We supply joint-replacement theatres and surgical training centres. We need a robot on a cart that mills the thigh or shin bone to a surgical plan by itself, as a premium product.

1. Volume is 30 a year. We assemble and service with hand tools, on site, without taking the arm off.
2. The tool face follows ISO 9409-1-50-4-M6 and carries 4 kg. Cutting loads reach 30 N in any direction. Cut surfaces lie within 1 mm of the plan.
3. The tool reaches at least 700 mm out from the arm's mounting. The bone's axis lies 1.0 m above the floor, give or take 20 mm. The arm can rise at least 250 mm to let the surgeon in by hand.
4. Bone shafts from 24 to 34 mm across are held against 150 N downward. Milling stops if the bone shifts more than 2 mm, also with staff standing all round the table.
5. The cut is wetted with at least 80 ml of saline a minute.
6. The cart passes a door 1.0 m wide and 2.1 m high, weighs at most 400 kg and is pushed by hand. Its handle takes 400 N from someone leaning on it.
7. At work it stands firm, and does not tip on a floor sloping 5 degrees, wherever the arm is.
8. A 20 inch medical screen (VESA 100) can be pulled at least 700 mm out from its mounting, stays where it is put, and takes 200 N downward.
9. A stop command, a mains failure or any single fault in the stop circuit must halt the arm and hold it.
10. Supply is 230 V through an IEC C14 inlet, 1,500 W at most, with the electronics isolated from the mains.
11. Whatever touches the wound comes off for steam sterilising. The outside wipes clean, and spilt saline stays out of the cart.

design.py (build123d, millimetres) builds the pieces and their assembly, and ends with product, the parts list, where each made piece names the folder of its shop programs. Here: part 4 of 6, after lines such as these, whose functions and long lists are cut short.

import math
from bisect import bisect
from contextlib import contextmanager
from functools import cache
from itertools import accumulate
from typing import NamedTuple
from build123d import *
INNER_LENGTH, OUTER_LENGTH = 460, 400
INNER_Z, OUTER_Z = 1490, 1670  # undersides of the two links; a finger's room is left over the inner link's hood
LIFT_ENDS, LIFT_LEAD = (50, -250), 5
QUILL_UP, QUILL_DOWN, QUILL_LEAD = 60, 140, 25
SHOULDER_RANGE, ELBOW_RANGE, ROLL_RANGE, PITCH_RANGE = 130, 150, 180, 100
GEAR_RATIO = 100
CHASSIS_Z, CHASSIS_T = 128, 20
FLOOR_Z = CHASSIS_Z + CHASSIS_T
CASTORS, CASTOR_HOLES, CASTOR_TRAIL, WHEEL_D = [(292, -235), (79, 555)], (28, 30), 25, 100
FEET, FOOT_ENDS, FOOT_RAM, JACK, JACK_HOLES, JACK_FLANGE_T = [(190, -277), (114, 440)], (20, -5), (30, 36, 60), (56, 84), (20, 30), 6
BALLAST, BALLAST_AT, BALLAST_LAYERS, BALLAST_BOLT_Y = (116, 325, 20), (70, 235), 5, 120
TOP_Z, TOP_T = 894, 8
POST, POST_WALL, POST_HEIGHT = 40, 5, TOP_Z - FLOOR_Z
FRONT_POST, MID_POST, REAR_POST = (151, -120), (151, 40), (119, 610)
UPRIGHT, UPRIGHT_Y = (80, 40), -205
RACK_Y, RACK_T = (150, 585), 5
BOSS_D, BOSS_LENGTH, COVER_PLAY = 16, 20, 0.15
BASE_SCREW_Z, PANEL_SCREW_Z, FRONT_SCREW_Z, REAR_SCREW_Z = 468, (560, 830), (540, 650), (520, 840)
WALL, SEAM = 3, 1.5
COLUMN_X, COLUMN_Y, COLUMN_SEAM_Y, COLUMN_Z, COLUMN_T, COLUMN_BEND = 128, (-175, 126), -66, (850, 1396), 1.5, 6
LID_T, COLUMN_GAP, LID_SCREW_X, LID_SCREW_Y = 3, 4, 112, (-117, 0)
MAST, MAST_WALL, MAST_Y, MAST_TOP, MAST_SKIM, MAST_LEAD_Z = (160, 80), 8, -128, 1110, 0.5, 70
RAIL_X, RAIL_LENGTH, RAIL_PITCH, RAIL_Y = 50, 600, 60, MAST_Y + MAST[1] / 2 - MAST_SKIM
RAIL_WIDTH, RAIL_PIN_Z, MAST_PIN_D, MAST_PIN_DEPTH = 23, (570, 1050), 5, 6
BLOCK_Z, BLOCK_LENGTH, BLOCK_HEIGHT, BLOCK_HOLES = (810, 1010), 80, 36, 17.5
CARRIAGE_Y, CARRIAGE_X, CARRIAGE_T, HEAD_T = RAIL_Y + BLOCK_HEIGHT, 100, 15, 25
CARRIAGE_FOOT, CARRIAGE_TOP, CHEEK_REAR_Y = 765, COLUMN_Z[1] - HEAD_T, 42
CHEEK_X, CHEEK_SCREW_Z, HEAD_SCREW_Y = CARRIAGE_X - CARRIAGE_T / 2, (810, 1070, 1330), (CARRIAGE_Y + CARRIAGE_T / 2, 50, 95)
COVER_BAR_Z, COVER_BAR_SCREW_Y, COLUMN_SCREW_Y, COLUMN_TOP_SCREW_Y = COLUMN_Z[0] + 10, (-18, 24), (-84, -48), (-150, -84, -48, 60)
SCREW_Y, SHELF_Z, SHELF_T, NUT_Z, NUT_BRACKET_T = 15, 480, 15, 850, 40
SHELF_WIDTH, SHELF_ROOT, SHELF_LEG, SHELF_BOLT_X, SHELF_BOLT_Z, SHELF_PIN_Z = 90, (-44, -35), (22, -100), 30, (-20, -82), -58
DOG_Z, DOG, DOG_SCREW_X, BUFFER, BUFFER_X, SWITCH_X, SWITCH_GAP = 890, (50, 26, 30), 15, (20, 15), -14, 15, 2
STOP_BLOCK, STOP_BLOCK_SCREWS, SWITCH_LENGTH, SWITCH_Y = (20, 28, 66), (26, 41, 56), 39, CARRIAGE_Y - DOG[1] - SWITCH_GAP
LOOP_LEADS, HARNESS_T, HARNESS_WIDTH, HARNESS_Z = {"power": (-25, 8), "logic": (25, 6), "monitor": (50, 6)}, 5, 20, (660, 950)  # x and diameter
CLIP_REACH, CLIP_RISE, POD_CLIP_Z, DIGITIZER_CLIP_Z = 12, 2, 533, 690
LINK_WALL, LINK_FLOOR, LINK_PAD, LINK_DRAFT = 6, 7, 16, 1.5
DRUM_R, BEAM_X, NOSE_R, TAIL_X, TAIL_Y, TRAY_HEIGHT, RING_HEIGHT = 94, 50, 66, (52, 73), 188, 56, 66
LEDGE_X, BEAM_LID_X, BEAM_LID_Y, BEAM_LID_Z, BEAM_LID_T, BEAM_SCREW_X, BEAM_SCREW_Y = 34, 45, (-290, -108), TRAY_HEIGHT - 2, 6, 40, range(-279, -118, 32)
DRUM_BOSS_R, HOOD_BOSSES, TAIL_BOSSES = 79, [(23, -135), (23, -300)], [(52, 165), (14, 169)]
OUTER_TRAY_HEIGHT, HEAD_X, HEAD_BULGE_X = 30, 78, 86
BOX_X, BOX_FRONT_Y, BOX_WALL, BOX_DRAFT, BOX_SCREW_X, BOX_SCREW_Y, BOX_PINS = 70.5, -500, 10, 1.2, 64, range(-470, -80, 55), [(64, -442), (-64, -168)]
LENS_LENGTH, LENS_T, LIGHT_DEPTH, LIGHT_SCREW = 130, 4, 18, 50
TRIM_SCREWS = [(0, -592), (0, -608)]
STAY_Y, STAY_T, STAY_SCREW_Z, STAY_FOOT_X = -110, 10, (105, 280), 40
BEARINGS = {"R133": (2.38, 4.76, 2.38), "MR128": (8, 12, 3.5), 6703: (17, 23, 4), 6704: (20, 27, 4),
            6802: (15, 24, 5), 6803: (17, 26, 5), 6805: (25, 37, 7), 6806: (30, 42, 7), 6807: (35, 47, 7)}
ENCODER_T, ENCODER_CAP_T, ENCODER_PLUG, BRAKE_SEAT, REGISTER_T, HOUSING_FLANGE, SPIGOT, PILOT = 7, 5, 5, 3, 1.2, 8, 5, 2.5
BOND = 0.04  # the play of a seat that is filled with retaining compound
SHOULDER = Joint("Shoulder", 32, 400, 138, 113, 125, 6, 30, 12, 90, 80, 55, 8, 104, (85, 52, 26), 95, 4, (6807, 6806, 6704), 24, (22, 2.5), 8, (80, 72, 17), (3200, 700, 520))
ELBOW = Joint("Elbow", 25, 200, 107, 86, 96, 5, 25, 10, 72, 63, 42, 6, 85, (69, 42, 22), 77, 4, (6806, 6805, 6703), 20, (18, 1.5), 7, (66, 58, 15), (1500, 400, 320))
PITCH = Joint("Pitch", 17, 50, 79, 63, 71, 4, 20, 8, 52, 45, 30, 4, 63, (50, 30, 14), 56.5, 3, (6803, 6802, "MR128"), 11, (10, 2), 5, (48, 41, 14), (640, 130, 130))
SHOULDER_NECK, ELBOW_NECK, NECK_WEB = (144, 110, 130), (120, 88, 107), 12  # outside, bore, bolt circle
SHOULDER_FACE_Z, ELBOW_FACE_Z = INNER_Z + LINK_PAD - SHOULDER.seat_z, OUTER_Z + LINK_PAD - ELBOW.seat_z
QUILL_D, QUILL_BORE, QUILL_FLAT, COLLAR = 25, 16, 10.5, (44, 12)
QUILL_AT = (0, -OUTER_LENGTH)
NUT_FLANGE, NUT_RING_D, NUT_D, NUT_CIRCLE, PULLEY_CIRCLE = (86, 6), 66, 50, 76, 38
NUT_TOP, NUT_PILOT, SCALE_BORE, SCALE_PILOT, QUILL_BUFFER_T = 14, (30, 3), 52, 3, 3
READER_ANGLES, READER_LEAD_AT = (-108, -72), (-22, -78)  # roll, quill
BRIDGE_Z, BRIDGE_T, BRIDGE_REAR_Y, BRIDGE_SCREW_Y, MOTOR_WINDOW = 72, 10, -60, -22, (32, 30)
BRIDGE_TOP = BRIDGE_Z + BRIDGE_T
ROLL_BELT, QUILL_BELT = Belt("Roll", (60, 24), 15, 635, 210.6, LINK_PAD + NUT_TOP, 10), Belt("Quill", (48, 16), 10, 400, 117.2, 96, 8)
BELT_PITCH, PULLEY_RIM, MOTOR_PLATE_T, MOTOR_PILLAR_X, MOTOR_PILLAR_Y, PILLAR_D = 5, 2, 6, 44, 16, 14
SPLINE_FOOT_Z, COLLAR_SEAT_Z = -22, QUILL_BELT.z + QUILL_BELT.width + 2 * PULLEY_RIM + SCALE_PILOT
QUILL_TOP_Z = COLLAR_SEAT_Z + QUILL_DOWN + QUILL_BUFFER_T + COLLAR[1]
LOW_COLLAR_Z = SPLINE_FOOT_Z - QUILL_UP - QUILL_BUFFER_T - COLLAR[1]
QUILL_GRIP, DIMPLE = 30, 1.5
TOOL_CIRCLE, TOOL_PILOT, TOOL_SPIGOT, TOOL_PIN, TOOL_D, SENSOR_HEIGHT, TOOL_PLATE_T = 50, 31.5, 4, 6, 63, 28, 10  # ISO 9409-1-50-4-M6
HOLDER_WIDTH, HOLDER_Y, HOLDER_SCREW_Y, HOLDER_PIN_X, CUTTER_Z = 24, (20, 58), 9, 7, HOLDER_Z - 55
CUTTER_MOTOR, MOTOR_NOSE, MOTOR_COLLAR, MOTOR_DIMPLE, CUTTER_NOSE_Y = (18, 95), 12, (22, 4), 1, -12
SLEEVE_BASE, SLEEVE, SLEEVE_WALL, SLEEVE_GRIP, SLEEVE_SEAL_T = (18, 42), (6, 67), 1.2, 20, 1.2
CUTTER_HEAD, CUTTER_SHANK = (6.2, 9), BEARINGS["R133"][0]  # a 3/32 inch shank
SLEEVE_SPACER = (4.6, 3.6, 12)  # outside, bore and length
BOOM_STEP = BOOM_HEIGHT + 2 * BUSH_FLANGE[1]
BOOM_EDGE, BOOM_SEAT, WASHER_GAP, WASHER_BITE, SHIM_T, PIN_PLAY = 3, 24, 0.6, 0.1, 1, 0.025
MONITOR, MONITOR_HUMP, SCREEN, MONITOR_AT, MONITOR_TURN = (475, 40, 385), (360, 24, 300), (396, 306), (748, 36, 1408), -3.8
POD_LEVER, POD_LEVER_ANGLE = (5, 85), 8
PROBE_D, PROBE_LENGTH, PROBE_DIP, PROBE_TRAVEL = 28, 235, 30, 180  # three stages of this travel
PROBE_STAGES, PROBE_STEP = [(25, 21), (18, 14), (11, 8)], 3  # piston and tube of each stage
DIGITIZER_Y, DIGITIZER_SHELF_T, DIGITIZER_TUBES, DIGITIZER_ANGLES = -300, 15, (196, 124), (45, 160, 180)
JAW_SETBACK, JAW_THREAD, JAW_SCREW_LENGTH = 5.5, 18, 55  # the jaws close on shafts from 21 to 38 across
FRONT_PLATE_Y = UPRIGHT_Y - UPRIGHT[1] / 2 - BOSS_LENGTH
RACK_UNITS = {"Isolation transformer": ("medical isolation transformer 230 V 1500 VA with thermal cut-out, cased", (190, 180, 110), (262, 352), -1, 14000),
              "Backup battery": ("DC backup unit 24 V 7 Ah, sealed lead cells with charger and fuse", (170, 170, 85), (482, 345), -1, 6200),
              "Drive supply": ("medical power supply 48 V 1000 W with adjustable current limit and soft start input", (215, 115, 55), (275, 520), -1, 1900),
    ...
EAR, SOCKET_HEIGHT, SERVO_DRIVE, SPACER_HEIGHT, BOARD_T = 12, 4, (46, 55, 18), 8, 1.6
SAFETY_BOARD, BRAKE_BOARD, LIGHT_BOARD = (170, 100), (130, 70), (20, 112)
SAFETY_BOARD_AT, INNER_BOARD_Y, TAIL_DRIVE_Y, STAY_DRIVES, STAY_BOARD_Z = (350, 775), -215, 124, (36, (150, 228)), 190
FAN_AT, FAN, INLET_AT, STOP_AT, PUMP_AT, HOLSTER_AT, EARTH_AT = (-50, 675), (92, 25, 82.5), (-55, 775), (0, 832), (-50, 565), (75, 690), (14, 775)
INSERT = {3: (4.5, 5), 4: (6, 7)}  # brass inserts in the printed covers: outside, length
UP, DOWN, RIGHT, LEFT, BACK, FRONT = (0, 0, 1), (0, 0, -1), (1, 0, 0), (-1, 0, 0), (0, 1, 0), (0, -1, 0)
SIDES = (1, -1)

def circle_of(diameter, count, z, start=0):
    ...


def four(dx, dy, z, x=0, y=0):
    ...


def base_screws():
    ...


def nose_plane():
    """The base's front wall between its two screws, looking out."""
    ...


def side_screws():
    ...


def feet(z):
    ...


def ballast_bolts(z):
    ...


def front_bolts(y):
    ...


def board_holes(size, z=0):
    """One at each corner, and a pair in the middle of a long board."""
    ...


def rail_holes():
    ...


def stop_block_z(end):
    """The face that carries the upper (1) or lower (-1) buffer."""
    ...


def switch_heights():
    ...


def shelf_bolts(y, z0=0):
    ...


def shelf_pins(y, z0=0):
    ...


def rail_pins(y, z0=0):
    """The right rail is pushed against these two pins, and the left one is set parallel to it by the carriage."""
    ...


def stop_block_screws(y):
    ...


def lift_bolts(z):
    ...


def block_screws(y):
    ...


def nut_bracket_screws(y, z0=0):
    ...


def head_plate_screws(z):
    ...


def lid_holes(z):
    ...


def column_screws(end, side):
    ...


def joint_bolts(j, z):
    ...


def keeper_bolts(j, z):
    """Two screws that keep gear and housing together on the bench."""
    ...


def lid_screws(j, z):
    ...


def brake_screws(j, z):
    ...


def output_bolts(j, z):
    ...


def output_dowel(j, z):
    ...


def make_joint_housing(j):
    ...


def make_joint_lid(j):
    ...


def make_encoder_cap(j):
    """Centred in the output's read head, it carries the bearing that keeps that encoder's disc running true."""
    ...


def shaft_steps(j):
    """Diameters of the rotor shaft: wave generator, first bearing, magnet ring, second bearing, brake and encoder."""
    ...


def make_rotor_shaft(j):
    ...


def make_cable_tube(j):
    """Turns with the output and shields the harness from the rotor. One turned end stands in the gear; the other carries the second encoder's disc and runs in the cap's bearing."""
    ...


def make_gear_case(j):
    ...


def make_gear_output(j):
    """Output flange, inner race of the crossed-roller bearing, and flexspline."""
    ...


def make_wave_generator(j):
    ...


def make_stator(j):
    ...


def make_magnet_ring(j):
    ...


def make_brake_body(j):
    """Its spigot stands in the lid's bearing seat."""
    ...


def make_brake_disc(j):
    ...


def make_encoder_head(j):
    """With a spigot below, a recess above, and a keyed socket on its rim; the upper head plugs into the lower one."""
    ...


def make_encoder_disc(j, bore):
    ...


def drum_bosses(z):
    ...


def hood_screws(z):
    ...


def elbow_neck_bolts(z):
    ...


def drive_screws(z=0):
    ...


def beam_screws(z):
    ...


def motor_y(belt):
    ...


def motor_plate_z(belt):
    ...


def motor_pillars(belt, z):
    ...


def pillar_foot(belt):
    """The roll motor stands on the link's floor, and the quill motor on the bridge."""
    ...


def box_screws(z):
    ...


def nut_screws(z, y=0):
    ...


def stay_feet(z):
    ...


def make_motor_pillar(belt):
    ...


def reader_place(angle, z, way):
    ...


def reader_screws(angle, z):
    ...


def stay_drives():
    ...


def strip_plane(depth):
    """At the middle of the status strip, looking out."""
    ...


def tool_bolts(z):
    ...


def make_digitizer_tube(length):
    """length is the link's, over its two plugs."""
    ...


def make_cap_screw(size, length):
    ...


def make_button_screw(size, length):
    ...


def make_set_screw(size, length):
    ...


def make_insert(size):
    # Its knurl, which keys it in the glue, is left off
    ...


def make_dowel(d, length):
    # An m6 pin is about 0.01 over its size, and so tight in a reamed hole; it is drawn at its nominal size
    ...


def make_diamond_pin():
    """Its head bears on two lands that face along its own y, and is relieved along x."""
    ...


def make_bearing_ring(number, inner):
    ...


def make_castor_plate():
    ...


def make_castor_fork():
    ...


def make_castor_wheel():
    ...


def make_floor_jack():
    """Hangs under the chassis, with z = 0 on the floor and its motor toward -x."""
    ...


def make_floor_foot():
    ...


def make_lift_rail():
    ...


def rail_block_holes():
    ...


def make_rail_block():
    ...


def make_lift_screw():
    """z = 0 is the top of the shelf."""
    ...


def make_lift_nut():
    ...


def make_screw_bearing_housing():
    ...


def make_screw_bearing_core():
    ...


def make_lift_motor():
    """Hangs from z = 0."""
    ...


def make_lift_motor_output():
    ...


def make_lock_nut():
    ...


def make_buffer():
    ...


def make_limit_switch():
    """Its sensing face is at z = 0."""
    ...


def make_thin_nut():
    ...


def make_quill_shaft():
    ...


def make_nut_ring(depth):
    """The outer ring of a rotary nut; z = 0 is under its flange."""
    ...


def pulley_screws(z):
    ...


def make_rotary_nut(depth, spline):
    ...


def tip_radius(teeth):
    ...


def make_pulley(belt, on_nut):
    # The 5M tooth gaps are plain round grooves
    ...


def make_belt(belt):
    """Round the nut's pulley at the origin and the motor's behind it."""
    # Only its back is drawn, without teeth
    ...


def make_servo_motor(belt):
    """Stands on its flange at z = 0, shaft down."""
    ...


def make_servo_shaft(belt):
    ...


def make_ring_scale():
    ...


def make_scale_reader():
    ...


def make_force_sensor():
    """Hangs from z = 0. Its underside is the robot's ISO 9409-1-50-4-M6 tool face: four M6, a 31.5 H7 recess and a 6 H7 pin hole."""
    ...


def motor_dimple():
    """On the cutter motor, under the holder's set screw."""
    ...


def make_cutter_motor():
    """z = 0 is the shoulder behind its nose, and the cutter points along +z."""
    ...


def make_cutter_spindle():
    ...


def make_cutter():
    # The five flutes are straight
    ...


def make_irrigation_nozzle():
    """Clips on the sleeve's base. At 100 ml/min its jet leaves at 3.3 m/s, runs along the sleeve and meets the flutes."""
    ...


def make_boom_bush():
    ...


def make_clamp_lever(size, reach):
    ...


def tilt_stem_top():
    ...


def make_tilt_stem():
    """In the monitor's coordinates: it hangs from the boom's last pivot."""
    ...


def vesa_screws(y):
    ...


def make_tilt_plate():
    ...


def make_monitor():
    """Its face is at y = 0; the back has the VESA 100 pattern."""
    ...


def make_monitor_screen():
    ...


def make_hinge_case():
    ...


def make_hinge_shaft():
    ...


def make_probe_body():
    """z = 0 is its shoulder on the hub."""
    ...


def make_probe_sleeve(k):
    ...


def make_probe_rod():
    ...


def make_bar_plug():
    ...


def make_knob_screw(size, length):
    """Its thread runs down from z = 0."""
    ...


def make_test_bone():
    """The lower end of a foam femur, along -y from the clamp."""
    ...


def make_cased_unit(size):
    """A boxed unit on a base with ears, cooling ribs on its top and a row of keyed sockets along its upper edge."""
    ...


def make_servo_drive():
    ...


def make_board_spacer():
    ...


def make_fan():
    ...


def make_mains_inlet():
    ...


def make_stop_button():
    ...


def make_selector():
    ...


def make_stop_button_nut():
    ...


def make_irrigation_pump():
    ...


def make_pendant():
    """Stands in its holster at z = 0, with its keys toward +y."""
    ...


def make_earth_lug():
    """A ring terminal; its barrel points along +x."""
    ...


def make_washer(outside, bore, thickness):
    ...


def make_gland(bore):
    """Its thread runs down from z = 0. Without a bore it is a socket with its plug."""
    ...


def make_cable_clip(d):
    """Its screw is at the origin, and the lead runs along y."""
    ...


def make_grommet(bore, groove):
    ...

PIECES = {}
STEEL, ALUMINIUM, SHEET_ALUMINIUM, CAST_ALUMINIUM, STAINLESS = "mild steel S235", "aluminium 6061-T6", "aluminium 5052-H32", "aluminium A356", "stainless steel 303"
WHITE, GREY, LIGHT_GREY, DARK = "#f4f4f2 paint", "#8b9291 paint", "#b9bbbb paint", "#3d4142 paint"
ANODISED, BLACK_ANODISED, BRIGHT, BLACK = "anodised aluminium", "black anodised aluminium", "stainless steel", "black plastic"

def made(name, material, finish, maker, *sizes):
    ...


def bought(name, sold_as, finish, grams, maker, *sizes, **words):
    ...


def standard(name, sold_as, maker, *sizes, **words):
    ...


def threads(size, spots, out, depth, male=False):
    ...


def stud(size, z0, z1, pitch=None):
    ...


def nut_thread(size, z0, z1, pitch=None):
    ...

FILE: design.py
def list_made_pieces():
    families = {
        (STEEL, DARK): ["Chassis plate", "Ballast plate", "Front post", "Middle post", "Rear post", "Front upright", "Top plate", "Rack plate", "Cover boss", "Short boss",
                        "Plate boss", "Nose bracket", "Mast", "Harness tab"],
        (STEEL, "zinc steel"): ["Stop dog", "Stop block"],
        (STEEL, GREY): ["Rear panel", "Pendant holster", "Lead hook", "Fan hood"],
        ("ABS", WHITE): ["Right base cover", "Left base cover", "Right side panel", "Left side panel", "Right head cover", "Left head cover"],
        ("ABS", GREY): ["Front cover", "Front deck", "Rear deck"],
        ("resin", WHITE): ["Drum cover", "Right hood", "Left hood", "Right tail cover", "Left tail cover", "Wrist cover", "Right pod", "Left pod"],
        ("resin", GREY): ["Deck spine"],
        ("resin", LIGHT_GREY): ["Nose trim"],
        ("resin", "#3f7fa6 plastic"): ["Status lens"],
        (CAST_ALUMINIUM, WHITE): ["Inner link", "Outer link"],
        (SHEET_ALUMINIUM, WHITE): ["Front column cover", "Rear column cover", "Front column lid", "Rear column lid", "Drip sill"],
        (ALUMINIUM, WHITE): ["Handle rail", "Shoulder neck", "Elbow neck", "First boom link", "Second boom link", "Third boom link", "Boom cap", "Wrist body", "Front plate", "Digitizer shelf"],
        (ALUMINIUM, LIGHT_GREY): ["Pod bracket"],
        (ALUMINIUM, GREY): ["Pod mount"],
        (ALUMINIUM, ANODISED): ["Mount spacer", "Handle grip", "Carriage plate", "Carriage cheek", "Head plate", "Cover bar", "Nut bracket", "Harness bar", "Beam lid", "Lift shelf", "Nut bridge",
                                "Motor plate", "Head stay", "Quill clamp", "Pitch arm", "Tool flange", "Tool plate", "Cutter holder", "Hinge knuckle", "Arm hub", "Hinge cup",
                                "Tube plug", "Cross clamp", "Clamp cap"],
        (STAINLESS, BRIGHT): ["Stop collar", "Sleeve base", "Stylus", "Probe tip", "Fixator post", "Lower jaw", "Upper jaw"],
        ("stainless steel 304", BRIGHT): ["Cutter sleeve", "Bearing spacer", "Fixator bar", "Fixator flange"],
        ("alloy steel 42CrMo4", "steel"): ["Boom pin"],
        ("FR4", "green"): ["Safety board", "Brake board", "Light board"]}
    for (material, finish), names in families.items():
        for name in names:
            made(name, material, finish, globals()["make_" + name.lower().replace(" ", "_")])
    for j in (SHOULDER, ELBOW, PITCH):
        made(f"{j.name} housing", ALUMINIUM, ANODISED, make_joint_housing, j)
        made(f"{j.name} lid", ALUMINIUM, ANODISED, make_joint_lid, j)
        made(f"{j.name} encoder cap", ALUMINIUM, ANODISED, make_encoder_cap, j)
        made(f"{j.name} rotor shaft", "alloy steel 42CrMo4", "steel", make_rotor_shaft, j)
        made(f"{j.name} cable tube", "stainless steel 304", BRIGHT, make_cable_tube, j)
    for belt in (ROLL_BELT, QUILL_BELT):
        made(f"{belt.name} motor pillar", ALUMINIUM, ANODISED, make_motor_pillar, belt)
    for name, length in zip(("Upper digitizer tube", "Lower digitizer tube"), DIGITIZER_TUBES):
        made(name, ALUMINIUM, BLACK_ANODISED, make_digitizer_tube, length)


def list_bought_pieces():
    castor = "swivel castor 100 mm, 150 kg, polyurethane tread"
    bought("Castor plate", castor, "zinc steel", 220, make_castor_plate)
    bought("Castor fork", castor, "zinc steel", 420, make_castor_fork)
    bought("Castor wheel", castor, "grey plastic", 260, make_castor_wheel)
    jack = "electric linear actuator with levelling foot, 24 V 25 W, 2000 N, 25 stroke, self-locking screw, limit switches"
    bought("Floor jack", jack, "black paint", 950, make_floor_jack)
    bought("Floor foot", jack, BRIGHT, 450, make_floor_foot)
    guide = "profile rail guide size 25, 600 long, two preloaded blocks"
    bought("Lift rail", guide, "steel", 1920, make_lift_rail)
    bought("Rail block", guide, "steel", 510, make_rail_block, threads=threads(6, rail_block_holes(), BACK, 10))
    screw = "ball screw 25 x 5 with flanged nut and safety nut"
    bought("Lift screw", screw, "steel", 1850, make_lift_screw, threads=stud(20, -6, -14.5, 1))
    bought("Lock nut", "shaft lock nut M20 x 1, self-locking", "steel", 19, make_lock_nut, threads=nut_thread(20, 0, -6, 1))
    bought("Lift nut", screw, "steel", 620, make_lift_nut)
    support = "fixed-end support bearing unit, 20 bore"
    bought("Screw bearing housing", support, "blackened steel", 620, make_screw_bearing_housing)
    bought("Screw bearing core", support, "steel", 200, make_screw_bearing_core)
    motor = "brushless gear motor 48 V 200 W, 15:1, hollow shaft, encoder, 24 V power-off brake"
    bought("Lift motor", motor, "black paint", 3300, make_lift_motor, threads=threads(6, lift_bolts(0), UP, 14))
    bought("Lift motor output", motor, "steel", 180, make_lift_motor_output)
    bought("Buffer", "rubber buffer 20 x 15 with M6 stud", "black rubber", 12, make_buffer, material="rubber NR", threads=stud(6, 0, -10))
    bought("Limit switch", "inductive limit switch M12 x 1, 4 mm range, 24 V, normally closed", "brass", 30, make_limit_switch, threads=stud(12, -1, -SWITCH_LENGTH))
    bought("Switch nut", "thin nut M12 x 1", "brass", 4, make_thin_nut, threads=nut_thread(12, 0, 4))
    for j in (SHOULDER, ELBOW, PITCH):
        n, (gear_g, motor_g, brake_g) = j.name, j.grams
        gear = f"hollow strain wave reducer size {j.size}, {GEAR_RATIO}:1, with crossed-roller output bearing and lip seal"
        bought(f"{n} gear case", gear, "steel", round(0.55 * gear_g), make_gear_case, j, threads=threads(j.bolt, keeper_bolts(j, j.housing_z), UP, j.flange_t))
        bought(f"{n} flexspline", gear, "steel", round(0.33 * gear_g), make_gear_output, j, threads=threads(j.output_bolt, output_bolts(j, 0), DOWN, 2 * j.output_bolt + 3))
        bought(f"{n} wave generator", gear, "steel", round(0.12 * gear_g), make_wave_generator, j)
        motor = f"frameless brushless motor {j.stator[0]} mm, 48 V {j.watts} W"
        bought(f"{n} stator", motor, "copper", round(0.75 * motor_g), make_stator, j)
        bought(f"{n} magnet ring", motor, "steel", round(0.25 * motor_g), make_magnet_ring, j)
        brake = f"spring-applied brake {j.brake[0]} mm, 24 V 8 W"
        bought(f"{n} brake", brake, "blackened steel", round(0.88 * brake_g), make_brake_body, j)
        bought(f"{n} brake disc", brake, "steel", round(0.12 * brake_g), make_brake_disc, j)
        encoder = f"hollow absolute encoder {j.brake[0]} mm, 20 bit, 5 V"
        bought(f"{n} encoder head", encoder, "green plastic", j.brake[0] ** 2 // 220, make_encoder_head, j)
        bought(f"{n} motor encoder disc", encoder, "steel", j.brake[0] ** 2 // 250, make_encoder_disc, j, shaft_steps(j)[4])
        bought(f"{n} output encoder disc", encoder, "steel", j.brake[0] ** 2 // 250, make_encoder_disc, j, j.journal)
    quill, spline = "black-chromed hollow ball screw spline 25 x 25 with rotary screw nut and its support bearing", "rotary ball spline nut 25 with support bearing"
    bought("Quill shaft", quill, "steel", 880, make_quill_shaft)
    bought("Screw nut ring", quill, "steel", 330, make_nut_ring, 20)
    bought("Screw nut", quill, "steel", 390, make_rotary_nut, 24, False, threads=threads(4, pulley_screws(NUT_TOP), UP, 10))
    bought("Spline nut ring", spline, "steel", 360, make_nut_ring, 24)
    bought("Spline nut", spline, "steel", 520, make_rotary_nut, LINK_PAD - SPLINE_FOOT_Z, True, threads=threads(4, pulley_screws(NUT_TOP), UP, 10))
    for belt, grams, words in ((ROLL_BELT, 1250, "20:1 planetary gearhead, "), (QUILL_BELT, 760, "")):
        n, motor = belt.name, f"servo motor 48 V 100 W with {words}multi-turn absolute encoder and 24 V power-off brake"
        bought(f"{n} motor", motor, "black paint", grams, make_servo_motor, belt, threads=threads(4, four(16, 16, 0), DOWN, 10))
        bought(f"{n} motor shaft", motor, "steel", 6 * belt.shaft_d, make_servo_shaft, belt)
        small = tip_radius(belt.teeth[1])
        bought(f"{n} nut pulley", f"timing pulley 5M, {belt.teeth[0]} teeth, for {belt.width} belt, with H7 recess and spigot", "aluminium", round(belt.teeth[0] ** 2 * belt.width / 190), make_pulley, belt, True)
        bought(f"{n} motor pulley", f"timing pulley 5M, {belt.teeth[1]} teeth, for {belt.width} belt, keyed bore", "aluminium", round(belt.teeth[1] ** 2 * belt.width / 160), make_pulley, belt, False,
               threads=threads(4, [(small, 0, belt.width / 2 + PULLEY_RIM)], RIGHT, small - belt.shaft_d / 2))
        bought(f"{n} belt", f"timing belt {belt.length}-5M-{belt.width}", "black rubber", belt.length * belt.width // 260, make_belt, belt, material="rubber CR")
    bought("Quill buffer", "rubber buffer ring 25 x 40 x 3", "black rubber", 3, make_washer, 40, QUILL_D + 0.2, QUILL_BUFFER_T, material="rubber NBR")
    bought("Ring scale", "magnetic ring scale 100 mm", "steel", 70, make_ring_scale)
    bought("Scale reader", "absolute read head for ring scale, gap 0.1 to 1 mm, 5 V", BLACK, 15, make_scale_reader, threads=threads(3, [(s * 6, 0, 0) for s in SIDES], DOWN, 8))
    bought("Force sensor", "six-axis force sensor 200 N, ISO 9409-1-50-4-M6, 24 V, with amplifier and bus output", BRIGHT, 330, make_force_sensor,
           threads=threads(6, tool_bolts(0), UP, 13) + threads(6, tool_bolts(-SENSOR_HEIGHT), DOWN, 13))
    motor = "sterilisable brushless cutter motor 48 V 150 W, 80000 rpm, with chuck"
    bought("Cutter motor", motor, BRIGHT, 130, make_cutter_motor)
    bought("Cutter spindle", motor, "steel", 35, make_cutter_spindle)
    bought("Cutter", "bone cutter 6.2 mm, five flutes, 3/32 inch shank", "steel", 6, make_cutter)
    bought("Sleeve seal", "PTFE shaft seal 3/32 x 3/16 inch", "white plastic", 0.1, make_washer, BEARINGS["R133"][1] + 2 * BOND, CUTTER_SHANK + 0.04, SLEEVE_SEAL_T, material="PTFE")
    bought("Irrigation nozzle", "clip-on irrigation nozzle, 12 mm clip, 0.8 mm jet", BRIGHT, 6, make_irrigation_nozzle, material="stainless steel 316")
    # The wave spring is drawn flat, a little into both faces that it presses on
    bought("Wave washer", "stainless wave spring washer 21 x 29 x 0.4, 1.7 high when free, 100 N at 0.6", BRIGHT, 1, make_washer, 29, 21, WASHER_GAP + 2 * WASHER_BITE,
           material="spring steel", flexible=True)
    bought("Shim ring", "shim ring DIN 988 20 x 28 x 1", "steel", 2, make_washer, 28, 20.1, SHIM_T)
    bought("Boom bush", "flanged plain bush 20 x 23 x 18", "#3a3a3a plastic", 3, make_boom_bush, material="acetal (POM)")
    bought("Clamp lever", "clamp lever M6 x 20", BLACK, 35, make_clamp_lever, 6, 62, threads=stud(6, 0, -20))
    bought("Pod lever", "clamp lever M5 x 20, 85 long", "#6f7474 plastic", 38, make_clamp_lever, *POD_LEVER, threads=stud(5, 0, -20))
    head = "monitor tilt head with friction torque hinge 10 N m, VESA 100"
    bought("Tilt stem", head, "#9a9c9c paint", 420, make_tilt_stem, threads=threads(6, [tilt_stem_top() + Vector(0, 0, BOOM_STEP + WASHER_GAP)], UP, 18))
    bought("Tilt plate", head, "#9a9c9c paint", 190, make_tilt_plate)
    monitor = "medical monitor 20 inch, 24 V 45 W"
    bought("Monitor", monitor, "#f4f4f2 plastic", 4300, make_monitor, threads=threads(4, vesa_screws(MONITOR[1] + MONITOR_HUMP[1]), BACK, 10))
    bought("Monitor screen", monitor, "#4f5251 plastic", 900, make_monitor_screen)
    hinge = "friction torque hinge 36 mm, adjustable to 5 N m, with preloaded bearings and absolute encoder, 5 V"
    bought("Hinge case", hinge, BLACK_ANODISED, 55, make_hinge_case)
    bought("Hinge shaft", hinge, "steel", 45, make_hinge_shaft)
    probe = f"telescopic linear position sensor {len(PROBE_STAGES) * PROBE_TRAVEL} mm with rod brake, 5 V"
    bought("Probe body", probe, "#a4a7a7 paint", 150, make_probe_body)
    bought("Probe sleeve", probe, ANODISED, 60, make_probe_sleeve, 0)
    bought("Probe inner sleeve", probe, ANODISED, 40, make_probe_sleeve, 1)
    bought("Probe rod", probe, BRIGHT, 55, make_probe_rod)
    bought("Bar plug", "ribbed silicone end plug for tube 45 x 5", "#b9bbbb plastic", 18, make_bar_plug, material="silicone")
    bought("Knob screw", f"stainless star knob screw M6 x {JAW_SCREW_LENGTH}", BRIGHT, 45, make_knob_screw, 6, JAW_SCREW_LENGTH, threads=stud(6, 0, -JAW_SCREW_LENGTH))
    bought("Test bone", "rigid foam test femur", "#e6dcc0 plastic", 70, make_test_bone, prop=True)
    for name, (sold_as, size, _, _, grams) in RACK_UNITS.items():
        bought(name, sold_as, "aluminium" if grams < 5000 else "black paint", grams, make_cased_unit, size)
    bought("Servo drive", "miniature servo drive 48 V 10 A, 30 A peak, 24 V logic supply, bus, two encoder inputs, brake terminals, one output", "blue anodised aluminium", 60, make_servo_drive)
    for size, (_, length) in INSERT.items():
        bought(f"Insert M{size}", f"brass threaded insert M{size} x {length}", "brass", round(size * length / 37, 1), make_insert, size, threads=threads(size, [(0, 0, 0)], UP, length))
    bought("Board spacer", "hexagon spacer M3 x 8, male-female", "brass", 2, make_board_spacer, threads=stud(3, 0, -4) + threads(3, [(0, 0, SPACER_HEIGHT)], UP, 6))
    bought("Fan", "fan 92 mm 24 V 3 W", BLACK, 100, make_fan, threads=threads(4, four(FAN[2] / 2, FAN[2] / 2, 0), DOWN, 12))
    bought("Mains inlet", "filtered IEC C14 inlet 230 V 10 A with two-pole breaker switch", BLACK, 120, make_mains_inlet)
    bought("Earth lug", "earth ring terminal M4 for 2.5 mm2", "brass", 1, make_earth_lug)
    bought("Earth lock washer", "serrated lock washer DIN 6798 A 4.3", BRIGHT, 0.2, make_washer, 8, 4.3, 0.6)
    standard("Washer M5", "ISO7089 M5", make_washer, 10, 5.3, 1)
    bought("Large washer", "large washer 6.4 x 18 x 1.6", "blackened steel", 3, make_washer, 18, 6.4, 1.6)
    bought("Cable gland", "cable gland M12 x 1.5 for 3 to 6.5 mm leads", "#b9bbbb plastic", 4, make_gland, 6, threads=stud(12, 0, -8, 1.5))
    bought("Cutter socket", "push-pull panel socket M12 x 1.5 with sterilisable plug", BRIGHT, 25, make_gland, 0, threads=stud(12, 0, -8, 1.5))
    bought("Data socket", "sealed network panel socket M12 x 1.5 with cap", BRIGHT, 25, make_gland, 0, threads=stud(12, 0, -8, 1.5))
    bought("Gland nut", "thin nut M12 x 1.5", "brass", 4, make_thin_nut, threads=nut_thread(12, 0, 4, 1.5))
    for d in (4, 6, 8):
        bought(f"Cable clip {d}", f"cable P-clip {d} mm", "white plastic", 1, make_cable_clip, d)
    bought("Stop button", "latching emergency stop 22 mm, two NC contacts", "#c0281e plastic", 50, make_stop_button, threads=stud(22, 0, -14, 1))
    bought("Stop button nut", "ring nut M22 x 1", BLACK, 3, make_stop_button_nut, threads=nut_thread(22, 0, 5, 1))
    bought("Jack switch", "selector switch 22 mm, up and down with spring return, 24 V", BLACK, 45, make_selector, threads=stud(22, 0, -14, 1))
    bought("Jack switch nut", "ring nut M22 x 1", BLACK, 3, make_stop_button_nut, threads=nut_thread(22, 0, 5, 1))
    bought("Irrigation pump", "peristaltic pump 24 V 10 W, 100 ml/min", "#dfe3e3 plastic", 380, make_irrigation_pump)
    bought("Pendant", "hand pendant 24 V, six keys on the bus, latching stop switch with two NC contacts", "#dfe3e3 plastic", 320, make_pendant)
    for name, bore, groove in (("Cover grommet 8", 8, WALL), ("Cover grommet 6", 6, WALL), ("Mast grommet", 8, MAST_WALL)):
        bought(name, f"rubber grommet {bore} bore for {groove} wall", "black rubber", bore / 12, make_grommet, bore, groove, material="rubber EPDM")


@cache
def piece(name):
    if not PIECES:
        list_made_pieces()
        list_bought_pieces()
    maker, sizes, _ = PIECES[name]
    return maker(*sizes)


# ======================================================================== Putting it together
PLACES, BODIES, JOINS, JOINTS, COUPLES, DRIVES, STOPS = {}, {"cart": []}, [], [], [], [], []
STEPS, SCOPE = [[]], [(Location(), "cart")]
HERE = Location()
SCREW_LENGTHS = (4, 5, 6, 8, 10, 12, 16, 20, 25, 30, 35, 40, 45, 50, 55, 60, 70, 80, 90, 100, 120)


def point(p):
    return [round(v, 3) for v in (SCOPE[-1][0] * Pos(Vector(p))).position]


def heading(way):
    return [round(v, 5) for v in (SCOPE[-1][0] * Pos(Vector(way))).position - SCOPE[-1][0].position]


def facing(spot, out, along=None):
    return Plane(spot, x_dir=along, z_dir=out).location


@contextmanager
def within(place=HERE, body=None):
    """What is put inside is placed from there, and belongs to that body."""
    SCOPE.append((SCOPE[-1][0] * place, body or SCOPE[-1][1]))
    yield
    SCOPE.pop()


@contextmanager
def group(name, way, travel):
    """What is put inside is built on the bench, and then goes in as one."""
    STEPS.append([])
    yield
    steps = STEPS.pop()
    STEPS[-1] += [{"group": name, "steps": steps}, {"put": ["@" + name], "from": heading(way), "travel": travel}]


def copy_of(name, place=HERE, body=None):
    PLACES.setdefault(name, []).append(SCOPE[-1][0] * place)
    copy = f"{name}-{len(PLACES[name])}"
    BODIES.setdefault(body or SCOPE[-1][1], []).append(copy)
    return copy


def step(copies, way, travel, **words):
    STEPS[-1].append({"put": copies, "from": heading(way), "travel": travel, **words})
    return copies


def put(name, place=HERE, way=UP, travel=60, body=None, **joins):
    """One copy, joined to others as in weld=[...] or press=[...]."""
    copy = step([copy_of(name, place, body)], way, travel)[0]
    JOINS.extend([copy, other, kind] for kind, others in joins.items() for other in others)
    return copy


def put_all(name, places, way=UP, travel=60, **joins):
    copies = step([copy_of(name, place) for place in places], way, travel)
    JOINS.extend([copy, other, kind] for copy in copies for kind, others in joins.items() for other in others)
    return copies


def put_unit(parts, place=HERE, way=UP, travel=60):
    """The parts (name, body) of one bought unit."""
    return step([copy_of(name, place, body) for name, body in parts], way, travel)


def screws(size, most, spots, out, button=False, further=0, finish=BRIGHT):
    """Screws of the longest stock length up to most, with their heads at spots."""
    length = max(n for n in SCREW_LENGTHS if n <= most)
    kind, norm, maker = ("Button screw", "ISO7380", make_button_screw) if button else ("Screw", "ISO4762", make_cap_screw)
    name = standard(f"{kind} M{size}x{length}", f"{norm} M{size}x{length}", maker, size, length, finish=finish)
    return put_all(name, [facing(p, out) for p in spots], out, length + 2 + further)


def put_print(name, place, seats, out, way=UP, travel=60):
    """A printed cover, into whose seats brass inserts are glued first."""
    with group(name.lower(), way, travel), within(place):
        cover = put(name)
        put_all("Insert M4", [facing(p, out) for p in seats], out, 10, glue=[cover])
    return cover


def set_screw(size, length, tip, out):
    name = standard(f"Set screw M{size}x{length}", f"ISO4026 M{size}x{length}", make_set_screw, size, length)
    return put(name, facing(Vector(tip) + Vector(out) * length, out), out, length + 14)


def dowel(d, length, foot, out, into):
    return put(standard(f"Dowel {d}x{length}", f"ISO2338 {d}x{length}", make_dowel, d, length), facing(foot, out), out, length, press=[into])


def hardened_pin(d, length, foot, out, into):
    """Set in its reamed hole with retaining compound."""
    name = standard(f"Stop pin {d}x{length}", f"hardened pin {d} h8 x {length}", make_dowel, d - PIN_PLAY, length, finish="steel", material="bearing steel 100Cr6", grams=round(d * d * length / 162))
    return put(name, facing(foot, out), out, length, glue=[into])


def ball_bearing(number, z, turning, way, travel=60):
    sold_as, material = None if number in (6802, 6803, 6805) else f"ball bearing {number}", "bearing steel 100Cr6"
    if number == "R133":
        sold_as, material = "autoclavable shielded stainless ball bearing SR133 with ceramic balls, 200000 rpm", "stainless steel 420"
    words = {"grams": round(BEARINGS[number][1] ** 2 * BEARINGS[number][2] / 980, 2), "finish": "steel", "material": material} if sold_as else {}
    rings = [standard(f"Bearing {number} {side} ring", sold_as or f"BEARING {number}", make_bearing_ring, number, side == "inner", **words) for side in ("inner", "outer")]
    return put_unit(zip(rings, (turning, None)), Pos(0, 0, z), way, travel)


def fit_clip(d, spot, out, along):
    """Relieves a lead of that diameter, which passes beside the screw at spot."""
    put(f"Cable clip {d}", facing(spot, out, along), out, 12)
    screws(4, 6, [Vector(spot) + Vector(out)], out, further=15)


def fit_gland(name, spot, out, wall):
    put(name, facing(spot, out), out, 12)
    put("Gland nut", facing(Vector(spot) - Vector(out) * wall, -Vector(out)), -Vector(out), 10)


def fit_earth_stud(place):
    with within(place):
        for name, z in (("Earth lock washer", 0), ("Earth lug", 0.6), ("Earth lock washer", 1.4)):
            put(name, Pos(0, 0, z), travel=10)
        screws(4, 6, [(0, 0, 2)], UP)


def joint(name, kind, on, at, axis, moves=None, **words):
    JOINTS.append({"name": name, "type": kind, "on": on, "moves": moves or name, "at": point(at), "axis": heading(axis), **words})


def drive(name, by, rated, peak, speed, **words):
    DRIVES.append({"joint": name, "by": list(by), "rated": rated, "peak": peak, "speed": speed, **words})


def mount_board(name, size):
    put_all("Board spacer", [Pos(p) for p in board_holes(size)], UP, 8)
    put(name, Pos(0, 0, SPACER_HEIGHT), UP, 15)
    screws(3, 6, board_holes(size, SPACER_HEIGHT + BOARD_T), UP, button=True)


def mount_servo_drive():
    put("Servo drive", HERE, UP, 20)
    screws(3, 8, drive_screws(2), UP)


def flat(x, out=RIGHT):
    """Stands a plate up so that its own x and y are the cart's y and z."""
    return facing((x, 0, 0), out, BACK)


def build_frame():
    chassis = put("Chassis plate", Pos(0, 0, CHASSIS_Z))
    put("Mast", Pos(0, MAST_Y, FLOOR_Z), weld=[chassis])
    posts = {}
    for s in SIDES:
        for name, (x, y) in (("Front post", FRONT_POST), ("Middle post", MID_POST), ("Rear post", REAR_POST)):
            posts[name, s] = put(name, Pos(s * x, y, FLOOR_Z) * Rot(0, 0, 180 * (s < 0 and name != "Rear post")), weld=[chassis])
        for x, y, z in base_screws() + side_screws():
            post = posts["Middle post" if y == MID_POST[1] else "Rear post", s]
            put("Cover boss", facing((s * (x - WALL - BOSS_LENGTH), y, z), (s, 0, 0)), (s, 0, 0), 20, weld=[post])
        wall = nose_plane().offset(-WALL - 2 * COVER_PLAY)
        put("Nose bracket", facing((s * wall.origin.X, wall.origin.Y, wall.origin.Z), UP, (wall.x_dir.X, s * wall.x_dir.Y, 0)), weld=[chassis])
    upright = put("Front upright", Pos(0, UPRIGHT_Y, FLOOR_Z), weld=[chassis])
    put_all("Short boss", [facing((0, UPRIGHT_Y - UPRIGHT[1] / 2, z), FRONT) for z in FRONT_SCREW_Z], FRONT, 20, weld=[upright])
    put_all("Plate boss", [facing(p, FRONT) for p in front_bolts(FRONT_PLATE_Y + BOSS_LENGTH)], FRONT, 20, weld=[upright])
    rack = put("Rack plate", Pos(0, 0, FLOOR_Z) * flat(-RACK_T / 2), weld=[chassis])
    put("Harness tab", facing((0, RACK_Y[0], HARNESS_Z[0]), FRONT, RIGHT), FRONT, 20, weld=[rack])
    put("Top plate", Pos(0, 0, TOP_Z), UP, 320, weld=[*posts.values(), upright, rack])
    for x, d in LOOP_LEADS.values():
        fit_clip(d, (x - CLIP_REACH, RACK_Y[0] - HARNESS_T, HARNESS_Z[0]), FRONT, RIGHT)
    for s in SIDES:
        fit_clip(8, (s * (MID_POST[0] - POST / 2), MID_POST[1], POD_CLIP_Z), (-s, 0, 0), UP)
    fit_clip(4, (UPRIGHT[0] / 2, UPRIGHT_Y, DIGITIZER_CLIP_Z), RIGHT, FRONT)
    for k, (x, y) in enumerate((s * x, y) for s in SIDES for x, y in CASTORS):
        with within(Pos(x, y, CHASSIS_Z)):
            swivel, wheel, axle = f"castor {k + 1}", f"wheel {k + 1}", (0, CASTOR_TRAIL, WHEEL_D / 2 - CHASSIS_Z)
            step([copy_of("Castor plate"), copy_of("Castor fork", HERE, swivel), copy_of("Castor wheel", facing(axle, RIGHT), wheel)], DOWN, 30)
            screws(8, 20, four(*CASTOR_HOLES, -4), DOWN)
            joint(swivel, "hinge", "cart", (0, 0, -12), UP)
            joint(wheel, "hinge", swivel, axle, RIGHT)
    # As drawn the feet have just met the floor. For work they lift the castors clear; the switch on the rear panel draws them up, on the battery if need be
    for k, at in enumerate(feet(0), 1):
        with within(Pos(at) * Rot(0, 0, 180 * (at[0] < 0))):
            name = f"foot {k}"
            jack = put_unit([("Floor jack", None), ("Floor foot", name)], way=DOWN, travel=30)
            screws(6, 20, four(*JACK_HOLES, CHASSIS_Z - JACK_FLANGE_T), DOWN)
            joint(name, "slide", "cart", (0, 0, FOOT_RAM[2]), UP, range=sorted(FOOT_ENDS))
            STOPS.extend({"joint": name, "at": end, "between": jack} for end in FOOT_ENDS)
            drive(name, jack, 2000, 3000, 4, brake=True)
    for s in SIDES:
        for k in range(BALLAST_LAYERS):
            put("Ballast plate", Pos(s * BALLAST_AT[0], BALLAST_AT[1], FLOOR_Z + k * BALLAST[2]), (s, 0, 0), 180)
    screws(8, 120, ballast_bolts(FLOOR_Z + BALLAST_LAYERS * BALLAST[2]), UP)


def build_lift():
    put("Mast grommet", facing((0, MAST_Y + MAST[1] / 2 - MAST_WALL, FLOOR_Z + MAST_LEAD_Z), BACK), BACK, 10)
    with within(Pos(0, RAIL_Y, 0)):
        for spots, length in ((shelf_pins(-MAST_PIN_DEPTH, SHELF_Z), 12), (rail_pins(-MAST_PIN_DEPTH), 10)):
            for spot in spots:
                dowel(MAST_PIN_D, length, spot, BACK, "Mast-1")
        put("Lift shelf", Pos(0, SCREW_Y - RAIL_Y, SHELF_Z), BACK, 20)
        screws(8, 30, shelf_bolts(SHELF_LEG[0], SHELF_Z), BACK, further=30)
        for s in SIDES:
            step([copy_of("Lift rail", Pos(s * RAIL_X, 0, 0)), *(copy_of("Rail block", Pos(s * RAIL_X, 0, z), "carriage") for z in BLOCK_Z)], BACK, 40)
        screws(6, 20, [(s * RAIL_X, 14, z) for s in SIDES for z in rail_holes() if min(abs(z - at) for at in BLOCK_Z) > 45], BACK, further=20)
        screws(6, 20, [(s * RAIL_X, 14, z) for s in SIDES for z in rail_holes() if min(abs(z - at) for at in BLOCK_Z) <= 45], BACK, further=20)
        STEPS[-1][-1]["aside"] = {f"Rail block-{k + 1}": [0, 0, -BLOCK_LENGTH] for k in range(4)}
        buffers = []
        for s in SIDES:
            with within(Pos(BUFFER_X, 0, stop_block_z(s)) * Rot(0, 180 * (s < 0), 0)):
                put("Stop block", way=BACK, travel=30)
                screws(6, 25, stop_block_screws(STOP_BLOCK[1] - 11), BACK, further=30)
                buffers.append(put("Buffer", facing((0, STOP_BLOCK[1] - BUFFER[0] / 2, 0), DOWN), DOWN, 15))
        put_all("Limit switch", [facing((SWITCH_X, SWITCH_Y - RAIL_Y, z), BACK) for z in switch_heights()], BACK, SWITCH_LENGTH)
        put_all("Switch nut", [facing((SWITCH_X, 0, z), BACK) for z in switch_heights()], BACK, 12)
    with within(body="carriage"):
        with group("carriage", BACK, 30):
            put("Carriage plate", Pos(0, CARRIAGE_Y, 0))
            dog = put("Stop dog", facing((0, CARRIAGE_Y, DOG_Z), FRONT, RIGHT), FRONT)
            screws(6, 30, [(s * DOG_SCREW_X, CARRIAGE_Y - DOG[1] + 7, DOG_Z) for s in SIDES], FRONT)
            put_all("Carriage cheek", [flat(s * CHEEK_X - CARRIAGE_T / 2) for s in SIDES], BACK)
            screws(6, 30, [(s * CHEEK_X, CARRIAGE_Y, z) for s in SIDES for z in CHEEK_SCREW_Z], FRONT)
            for s in SIDES:
                put("Cover bar", Pos(s * CARRIAGE_X, 0, COVER_BAR_Z) * Rot(0, 180 * (s < 0), 0), (s, 0, 0))
                screws(6, 30, [(s * (COLUMN_X - COLUMN_T - 7.5), y, COVER_BAR_Z) for y in COVER_BAR_SCREW_Y], (s, 0, 0))
        STEPS[-1][-1] = {"put": ["@carriage"], "path": [[0, 20, 0], [0, 0, 480]]}
        screws(6, 16, block_screws(CARRIAGE_Y + CARRIAGE_T - 7), BACK)
    with within(Pos(0, SCREW_Y, SHELF_Z + SHELF_T)):
        nut_place = Pos(0, 0, NUT_Z - SHELF_Z - SHELF_T)
        with group("lift screw", UP, 900):
            screw, nut = step([copy_of("Lift screw", HERE, "lift screw"), copy_of("Lift nut", nut_place, "carriage")], UP, 60)
            with within(nut_place, "carriage"):
                put("Nut bracket", travel=220)
                screws(6, 25, circle_of(51, 4, -12, 45), DOWN)
            put_unit([("Screw bearing housing", None), ("Screw bearing core", "lift screw")], way=DOWN, travel=90)
            put("Lock nut", Pos(0, 0, -8.5), DOWN, 45, "lift screw")
        motor = put_unit([("Lift motor", None), ("Lift motor output", "lift screw")], Pos(0, 0, -SHELF_T))
        STEPS[-1][-1] = {"put": motor, "path": [[0, 0, -82], [88, 0, 0], [0, -45, 0], [200, 0, 0]]}
        screws(6, 40, lift_bolts(15), UP, further=30)
        joint("lift screw", "hinge", "cart", (0, 0, 0), UP)
    joint("lift", "slide", "cart", (0, RAIL_Y, DOG_Z), UP, "carriage", range=sorted(LIFT_ENDS))
    STOPS.extend({"joint": "lift", "at": end, "between": [dog, buffer]} for end, buffer in zip(LIFT_ENDS, buffers))
    COUPLES.append({"follows": "lift screw", "drive": "lift", "ratio": -360 / LIFT_LEAD, "between": [screw, nut], "unit": True})
    drive("lift", motor, 2500, 5000, 15, brake=True)
    with within(body="carriage"):
        screws(6, 25, nut_bracket_screws(CARRIAGE_Y + CARRIAGE_T + 15), BACK)
        put("Harness bar", facing((0, CHEEK_REAR_Y + HARNESS_T, HARNESS_Z[1]), FRONT, RIGHT), BACK)
        screws(5, 12, [(s * CHEEK_X, CHEEK_REAR_Y + HARNESS_T, HARNESS_Z[1]) for s in SIDES], BACK)
        for x, d in LOOP_LEADS.values():
            fit_clip(d, (x - CLIP_REACH, CHEEK_REAR_Y + HARNESS_T, HARNESS_Z[1]), BACK, RIGHT)

def build_cartridge(j, output, rotor):
    """Builds a joint on the bench and screws it to its link; gives the stator and the magnet ring."""
    n = j.name
    with group(f"{n.lower()} cartridge", UP, j.seat_z + 60):
        housing = put(f"{n} housing")
        stator = put(f"{n} stator", glue=[housing])
        with group(f"{n.lower()} rotor", DOWN, 100):
            shaft = put(f"{n} rotor shaft", body=rotor)
            first = ball_bearing(j.bearings[0], j.bearing_z, rotor, UP, 90)
        magnets = put(f"{n} magnet ring", body=rotor, travel=80, glue=[shaft])
        lid = put(f"{n} lid")
        screws(j.lid_bolt, j.brake_z - j.lid_z + 3 * j.lid_bolt, lid_screws(j, j.brake_z), UP)
        second = ball_bearing(j.bearings[1], j.lid_z, rotor, UP)
        _, disc = put_unit([(f"{n} brake", None), (f"{n} brake disc", rotor)])
        _, flexspline, wave = put_unit([(f"{n} gear case", None), (f"{n} flexspline", output), (f"{n} wave generator", rotor)], way=DOWN)
        screws(j.bolt, HOUSING_FLANGE + j.flange_t - 1, keeper_bolts(j, j.housing_z + HOUSING_FLANGE), UP)
        tube = put(f"{n} cable tube", travel=j.top_z + 5, body=output, glue=[flexspline])
        for k, (kind, body, seat) in enumerate((("motor", rotor, shaft), ("output", output, tube))):
            _, scale_disc = put_unit([(f"{n} encoder head", None), (f"{n} {kind} encoder disc", body)], Pos(0, 0, j.encoder_z + k * ENCODER_T), travel=30)
            JOINS.append([scale_disc, seat, "glue"])
        cap = put(f"{n} encoder cap", travel=20)
        screws(3, j.top_z - j.lid_z, brake_screws(j, j.top_z), UP)
        third = ball_bearing(j.bearings[2], j.top_z - BEARINGS[j.bearings[2]][2], output, UP, 20)
    screws(j.bolt, HOUSING_FLANGE + j.flange_t + LINK_PAD, joint_bolts(j, j.housing_z + HOUSING_FLANGE), UP)
    JOINS.extend([inner, shaft, "press"] for inner, _ in (first, second))
    JOINS.extend([a, b, "glue"] for a, b in ((first[1], housing), (second[1], lid), (third[1], cap), (third[0], tube), (disc, shaft), (wave, shaft)))
    joint(rotor, "hinge", SCOPE[-1][1], (0, 0, j.stator_z), UP)
    COUPLES.append({"follows": rotor, "drive": n.lower(), "ratio": GEAR_RATIO, "between": [wave, flexspline], "unit": True})
    return stator, magnets


def fit_neck(j, name, height, body):
    with within(body=body):
        with group(name.lower(), DOWN, 30):
            dowel(4, 10, output_dowel(j, -6)[0], UP, put(name, Pos(0, 0, -height)))
        screws(j.output_bolt, NECK_WEB + 2 * j.output_bolt + 1, output_bolts(j, -NECK_WEB), DOWN)


INNER_BOARD_FACE = Plane((0, INNER_BOARD_Y, BEAM_LID_Z + BEAM_LID_T), x_dir=BACK, z_dir=UP)
STAY_BOARD_FACE = Plane((0, STAY_Y, STAY_BOARD_Z), x_dir=DOWN, z_dir=BACK)


def build_inner_link():
    with within(Pos(0, 0, INNER_Z), "inner link"), group("inner link", UP, 30):
        put("Inner link")
        with within(Pos(0, 0, SHOULDER_FACE_Z - INNER_Z)):
            drive("shoulder", build_cartridge(SHOULDER, "carriage", "shoulder rotor"), 95, 280, 30, brake=True)
            fit_neck(SHOULDER, "Shoulder neck", SHOULDER_FACE_Z - COLUMN_Z[1], "carriage")
        with within(Pos(0, TAIL_DRIVE_Y, LINK_FLOOR) * Rot(0, 0, 90)):
            mount_servo_drive()
        put("Beam lid", Pos(0, 0, BEAM_LID_Z))
        screws(5, 16, beam_screws(BEAM_LID_Z + BEAM_LID_T), UP)
        with within(INNER_BOARD_FACE.location):
            mount_board("Brake board", BRAKE_BOARD)
        put_print("Drum cover", HERE, drum_bosses(LINK_FLOOR), DOWN, travel=160)
        for s, side in zip(SIDES, ("Right", "Left")):
            for name, bosses in (("hood", HOOD_BOSSES), ("tail cover", TAIL_BOSSES)):
                put_print(f"{side} {name}", HERE, [(s * x, y, LINK_FLOOR) for x, y in bosses], DOWN, travel=160)
        screws(4, 16, hood_screws(1.5), DOWN)
        with within(Pos(0, 0, -INNER_Z), "carriage"):
            put("Head plate", Pos(0, 0, CARRIAGE_TOP), DOWN)
            screws(8, 40, circle_of(SHOULDER_NECK[2], 4, CARRIAGE_TOP), DOWN)
    with within(body="carriage"):
        screws(8, 30, head_plate_screws(COLUMN_Z[1] - 9), UP, further=10)
        for name, end in zip(("Front", "Rear"), COLUMN_Y):
            for s in SIDES:
                screws(4, 8, [p for p in column_screws(end, s) if p[2] > CARRIAGE_TOP], (s, 0, 0), button=True)
            put(f"{name} column lid", Pos(0, 0, COLUMN_Z[1]), BACK if end > 0 else FRONT, 200)
        screws(4, 8, lid_holes(COLUMN_Z[1] + LID_T), UP, button=True)
    # With the boom as drawn the wrist would meet the monitor at 88 degrees to the right. The controller stops at 80 until the pendant confirms that the boom is swung to the rear
    joint("shoulder", "hinge", "carriage", (0, 0, INNER_Z), UP, "inner link", range=[-SHOULDER_RANGE, SHOULDER_RANGE], after={"boom 1": 85})


def fit_nut_pulley(belt, body):
    with within(Pos(*QUILL_AT, belt.z), body):
        pulley = put(f"{belt.name} nut pulley", travel=300)
        screws(4, 16, pulley_screws(8), UP)
        put("Ring scale", Pos(0, 0, belt.width + 2 * PULLEY_RIM), travel=300, glue=[pulley])
    return pulley


def fit_motor_pillars(belt):
    put_all(f"{belt.name} motor pillar", [Pos(p) for p in motor_pillars(belt, pillar_foot(belt))], travel=70)
    screws(5, 20, motor_pillars(belt, pillar_foot(belt) - BRIDGE_T), DOWN)


def fit_belt_drive(belt, nut_pulley, nut_joint):
    n, body, z = belt.name, f"{belt.name.lower()} motor", motor_plate_z(belt)
    with within(Pos(0, motor_y(belt), z)):
        with group(body, UP, 200):
            put("Motor plate")
            motor = put_unit([(f"{n} motor", None), (f"{n} motor shaft", body)], Pos(0, 0, MOTOR_PLATE_T))
            screws(4, 12, four(16, 16, 0), DOWN)
            with within(Pos(0, 0, belt.z - z), body):
                pulley = put(f"{n} motor pulley", way=DOWN)
                set_screw(4, 6, (belt.shaft_d / 2, 0, belt.width / 2 + PULLEY_RIM), RIGHT)
        joint(body, "hinge", "outer link", (0, 0, 0), UP)
    put_all("Washer M5", [Pos(p) for p in motor_pillars(belt, z + MOTOR_PLATE_T)], UP, 5)
    screws(5, 16, motor_pillars(belt, z + MOTOR_PLATE_T + 1), UP)
    # The belt is endless: it is laid round the nut's pulley first, and slipped over the motor's with the plate slid forward
    band = copy_of(f"{n} belt", Pos(*QUILL_AT, belt.z + PULLEY_RIM))
    STEPS[-1].append({"put": [band], "in_place": "wound"})
    COUPLES.append({"follows": body, "drive": nut_joint, "between": [pulley, nut_pulley], "belt": band})
    return motor


def fit_reader(angle, z, way):
    put("Scale reader", reader_place(angle, z, way).location, way, 20)
    screws(3, 16, reader_screws(angle, z - BRIDGE_T * way[2]), (0, 0, -way[2]))


def build_quill():
    put_unit([("Spline nut ring", None), ("Spline nut", "spline nut")], Pos(*QUILL_AT, LINK_PAD), travel=100)
    screws(4, 16, nut_screws(LINK_PAD + NUT_FLANGE[1], -OUTER_LENGTH), UP)
    fit_motor_pillars(ROLL_BELT)
    roll_motor = fit_belt_drive(ROLL_BELT, fit_nut_pulley(ROLL_BELT, "spline nut"), "roll")
    near, far = (Vector(*at, BRIDGE_Z - 8) for at in BOX_PINS)
    dowel(5, 16, near, UP, "Outer link-1")
    diamond = standard("Diamond pin 5x16", "locating pin, shank 5 m6 x 8, diamond head 4.94 x 8", make_diamond_pin, finish="steel", material="bearing steel 100Cr6", grams=2)
    put(diamond, facing(far, UP, far - near), UP, 16, press=["Outer link-1"])
    with group("nut bridge", UP, 210):
        put("Nut bridge", Pos(0, 0, BRIDGE_Z))
        with within(Pos(*QUILL_AT, 0)):
            fit_reader(READER_ANGLES[0], BRIDGE_Z, DOWN)
            fit_reader(READER_ANGLES[1], BRIDGE_TOP, UP)
        fit_motor_pillars(QUILL_BELT)
        with group("head stay", UP, 30):
            put("Head stay", facing((0, STAY_Y, 0), FRONT, RIGHT))
            for x, z in stay_drives():
                with within(facing((x, STAY_Y - STAY_T, z), FRONT, RIGHT)):
                    mount_servo_drive()
            with within(STAY_BOARD_FACE.location):
                mount_board("Brake board", BRAKE_BOARD)
        screws(5, 20, stay_feet(BRIDGE_Z), DOWN)
    screws(5, 20, box_screws(BRIDGE_TOP), UP)
    with within(Pos(*QUILL_AT, 0)):
        top = BRIDGE_TOP
        shaft, _, nut = step([copy_of("Quill shaft", HERE, "quill"), copy_of("Screw nut ring", Pos(0, 0, top)), copy_of("Screw nut", Pos(0, 0, top), "screw nut")], UP, 260)
        screws(4, 16, nut_screws(top + NUT_FLANGE[1]), UP)
        joint("roll", "hinge", "outer link", (0, 0, LINK_PAD), UP, "spline nut", range=[-ROLL_RANGE, ROLL_RANGE])
        joint("quill", "slide", "spline nut", (0, 0, LINK_PAD), UP, range=[-QUILL_DOWN, QUILL_UP])
        joint("screw nut", "hinge", "outer link", (0, 0, top), UP)
    pulley = fit_nut_pulley(QUILL_BELT, "screw nut")
    quill_motor = fit_belt_drive(QUILL_BELT, pulley, "screw nut")
    with within(Pos(*QUILL_AT, 0), "quill"):
        for z, way, at, meets in ((QUILL_TOP_Z - COLLAR[1], UP, -QUILL_DOWN, pulley), (LOW_COLLAR_Z, DOWN, QUILL_UP, "Spline nut-1")):
            with group(f"{'upper' if at < 0 else 'lower'} collar", way, 60):
                collar = put("Stop collar", Pos(0, 0, z))
                buffer = put("Quill buffer", Pos(0, 0, z - QUILL_BUFFER_T if at < 0 else z + COLLAR[1]), -Vector(way), 10, glue=[collar])
            STOPS.append({"joint": "quill", "at": at, "between": [buffer, meets]})
            set_screw(5, 10, (QUILL_D / 2 - DIMPLE, 0, z + COLLAR[1] / 2), RIGHT)
    # During a roll the controller turns the screw nut along, so that the height stays; it is coupled to the travel alone
    COUPLES.append({"follows": "screw nut", "drive": "quill", "ratio": -360 / QUILL_LEAD, "between": [nut, shaft], "unit": True})
    drive("quill", quill_motor, 215, 600, 50, brake=True, **{"with": "roll"})
    drive("roll", roll_motor, 14, 25, 60, brake=True)


def build_outer_link():
    with within(Pos(0, -INNER_LENGTH, OUTER_Z), "outer link"), group("outer link", UP, 30):
        put("Outer link")
        with within(Pos(0, 0, ELBOW_FACE_Z - OUTER_Z)):
            drive("elbow", build_cartridge(ELBOW, "inner link", "elbow rotor"), 48, 140, 45, brake=True)
            fit_neck(ELBOW, "Elbow neck", ELBOW_FACE_Z - INNER_Z - RING_HEIGHT, "inner link")
        build_quill()
        with group("status strip", UP, 60):
            trim, out = put("Nose trim"), strip_plane(0).z_dir
            put_all("Insert M4", [facing((*p, OUTER_TRAY_HEIGHT), DOWN) for p in TRIM_SCREWS], DOWN, 10, glue=[trim])
            put_all("Insert M3", [strip_plane(LIGHT_DEPTH).location * Pos(0, s * LIGHT_SCREW) for s in SIDES], out, 10, glue=[trim])
            put("Light board", strip_plane(LIGHT_DEPTH).location, out, 30)
            screws(3, 8, [strip_plane(LIGHT_DEPTH - BOARD_T).from_local_coords((0, s * LIGHT_SCREW, 0)) for s in SIDES], out, button=True)
            put("Status lens", strip_plane(LENS_T - 0.5).location, out, 20, glue=[trim])
        screws(4, 20, [(*p, 16) for p in TRIM_SCREWS], DOWN)
    with within(body="inner link"):
        screws(8, 60, elbow_neck_bolts(INNER_Z + 20), DOWN)
    joint("elbow", "hinge", "inner link", (0, -INNER_LENGTH, OUTER_Z), UP, "outer link", range=[-ELBOW_RANGE, ELBOW_RANGE])


CUTTER_FRAME = Plane((0, CUTTER_NOSE_Y, CUTTER_Z), x_dir=DOWN, z_dir=FRONT)


def build_cutter():
    with within(CUTTER_FRAME.location):
        motor = put_unit([("Cutter motor", None), ("Cutter spindle", "cutter")], travel=100)
        set_screw(5, 6, motor_dimple() - Vector(MOTOR_DIMPLE, 0, 0), RIGHT)
        start, width, rings = SLEEVE_BASE[1] - SLEEVE_GRIP, BEARINGS["R133"][2], []
        end, space = SLEEVE_BASE[1] + SLEEVE[1] - SLEEVE_SEAL_T, SLEEVE_SPACER[2]
        with group("sleeve", UP, 30):
            sleeve = put("Cutter sleeve", Pos(0, 0, start))
            for deep, shallow, way in ((start + width + space, start, DOWN), (end - 2 * width - space, end - width, UP)):
                rings.append(ball_bearing("R133", deep, "cutter", way, 25))
                put("Bearing spacer", Pos(0, 0, min(deep, shallow) + width), way, 25)
                rings.append(ball_bearing("R133", shallow, "cutter", way, 15))
            put("Sleeve seal", Pos(0, 0, end), travel=10, press=[sleeve])
            base = put("Sleeve base", way=DOWN, travel=25, glue=[sleeve])
        set_screw(3, 3, (MOTOR_NOSE / 2 - 0.02, 0, 7), RIGHT)
        put("Irrigation nozzle", travel=95, clamp=[base])
        put("Cutter", travel=130, body="cutter", press=[motor[1], *(inner for inner, _ in rings)])
        JOINS.extend([outer, sleeve, "glue"] for _, outer in rings)
        joint("cutter", "hinge", "tool", (0, 0, 0), UP)
    drive("cutter", motor, 0.018, 0.05, 480000)
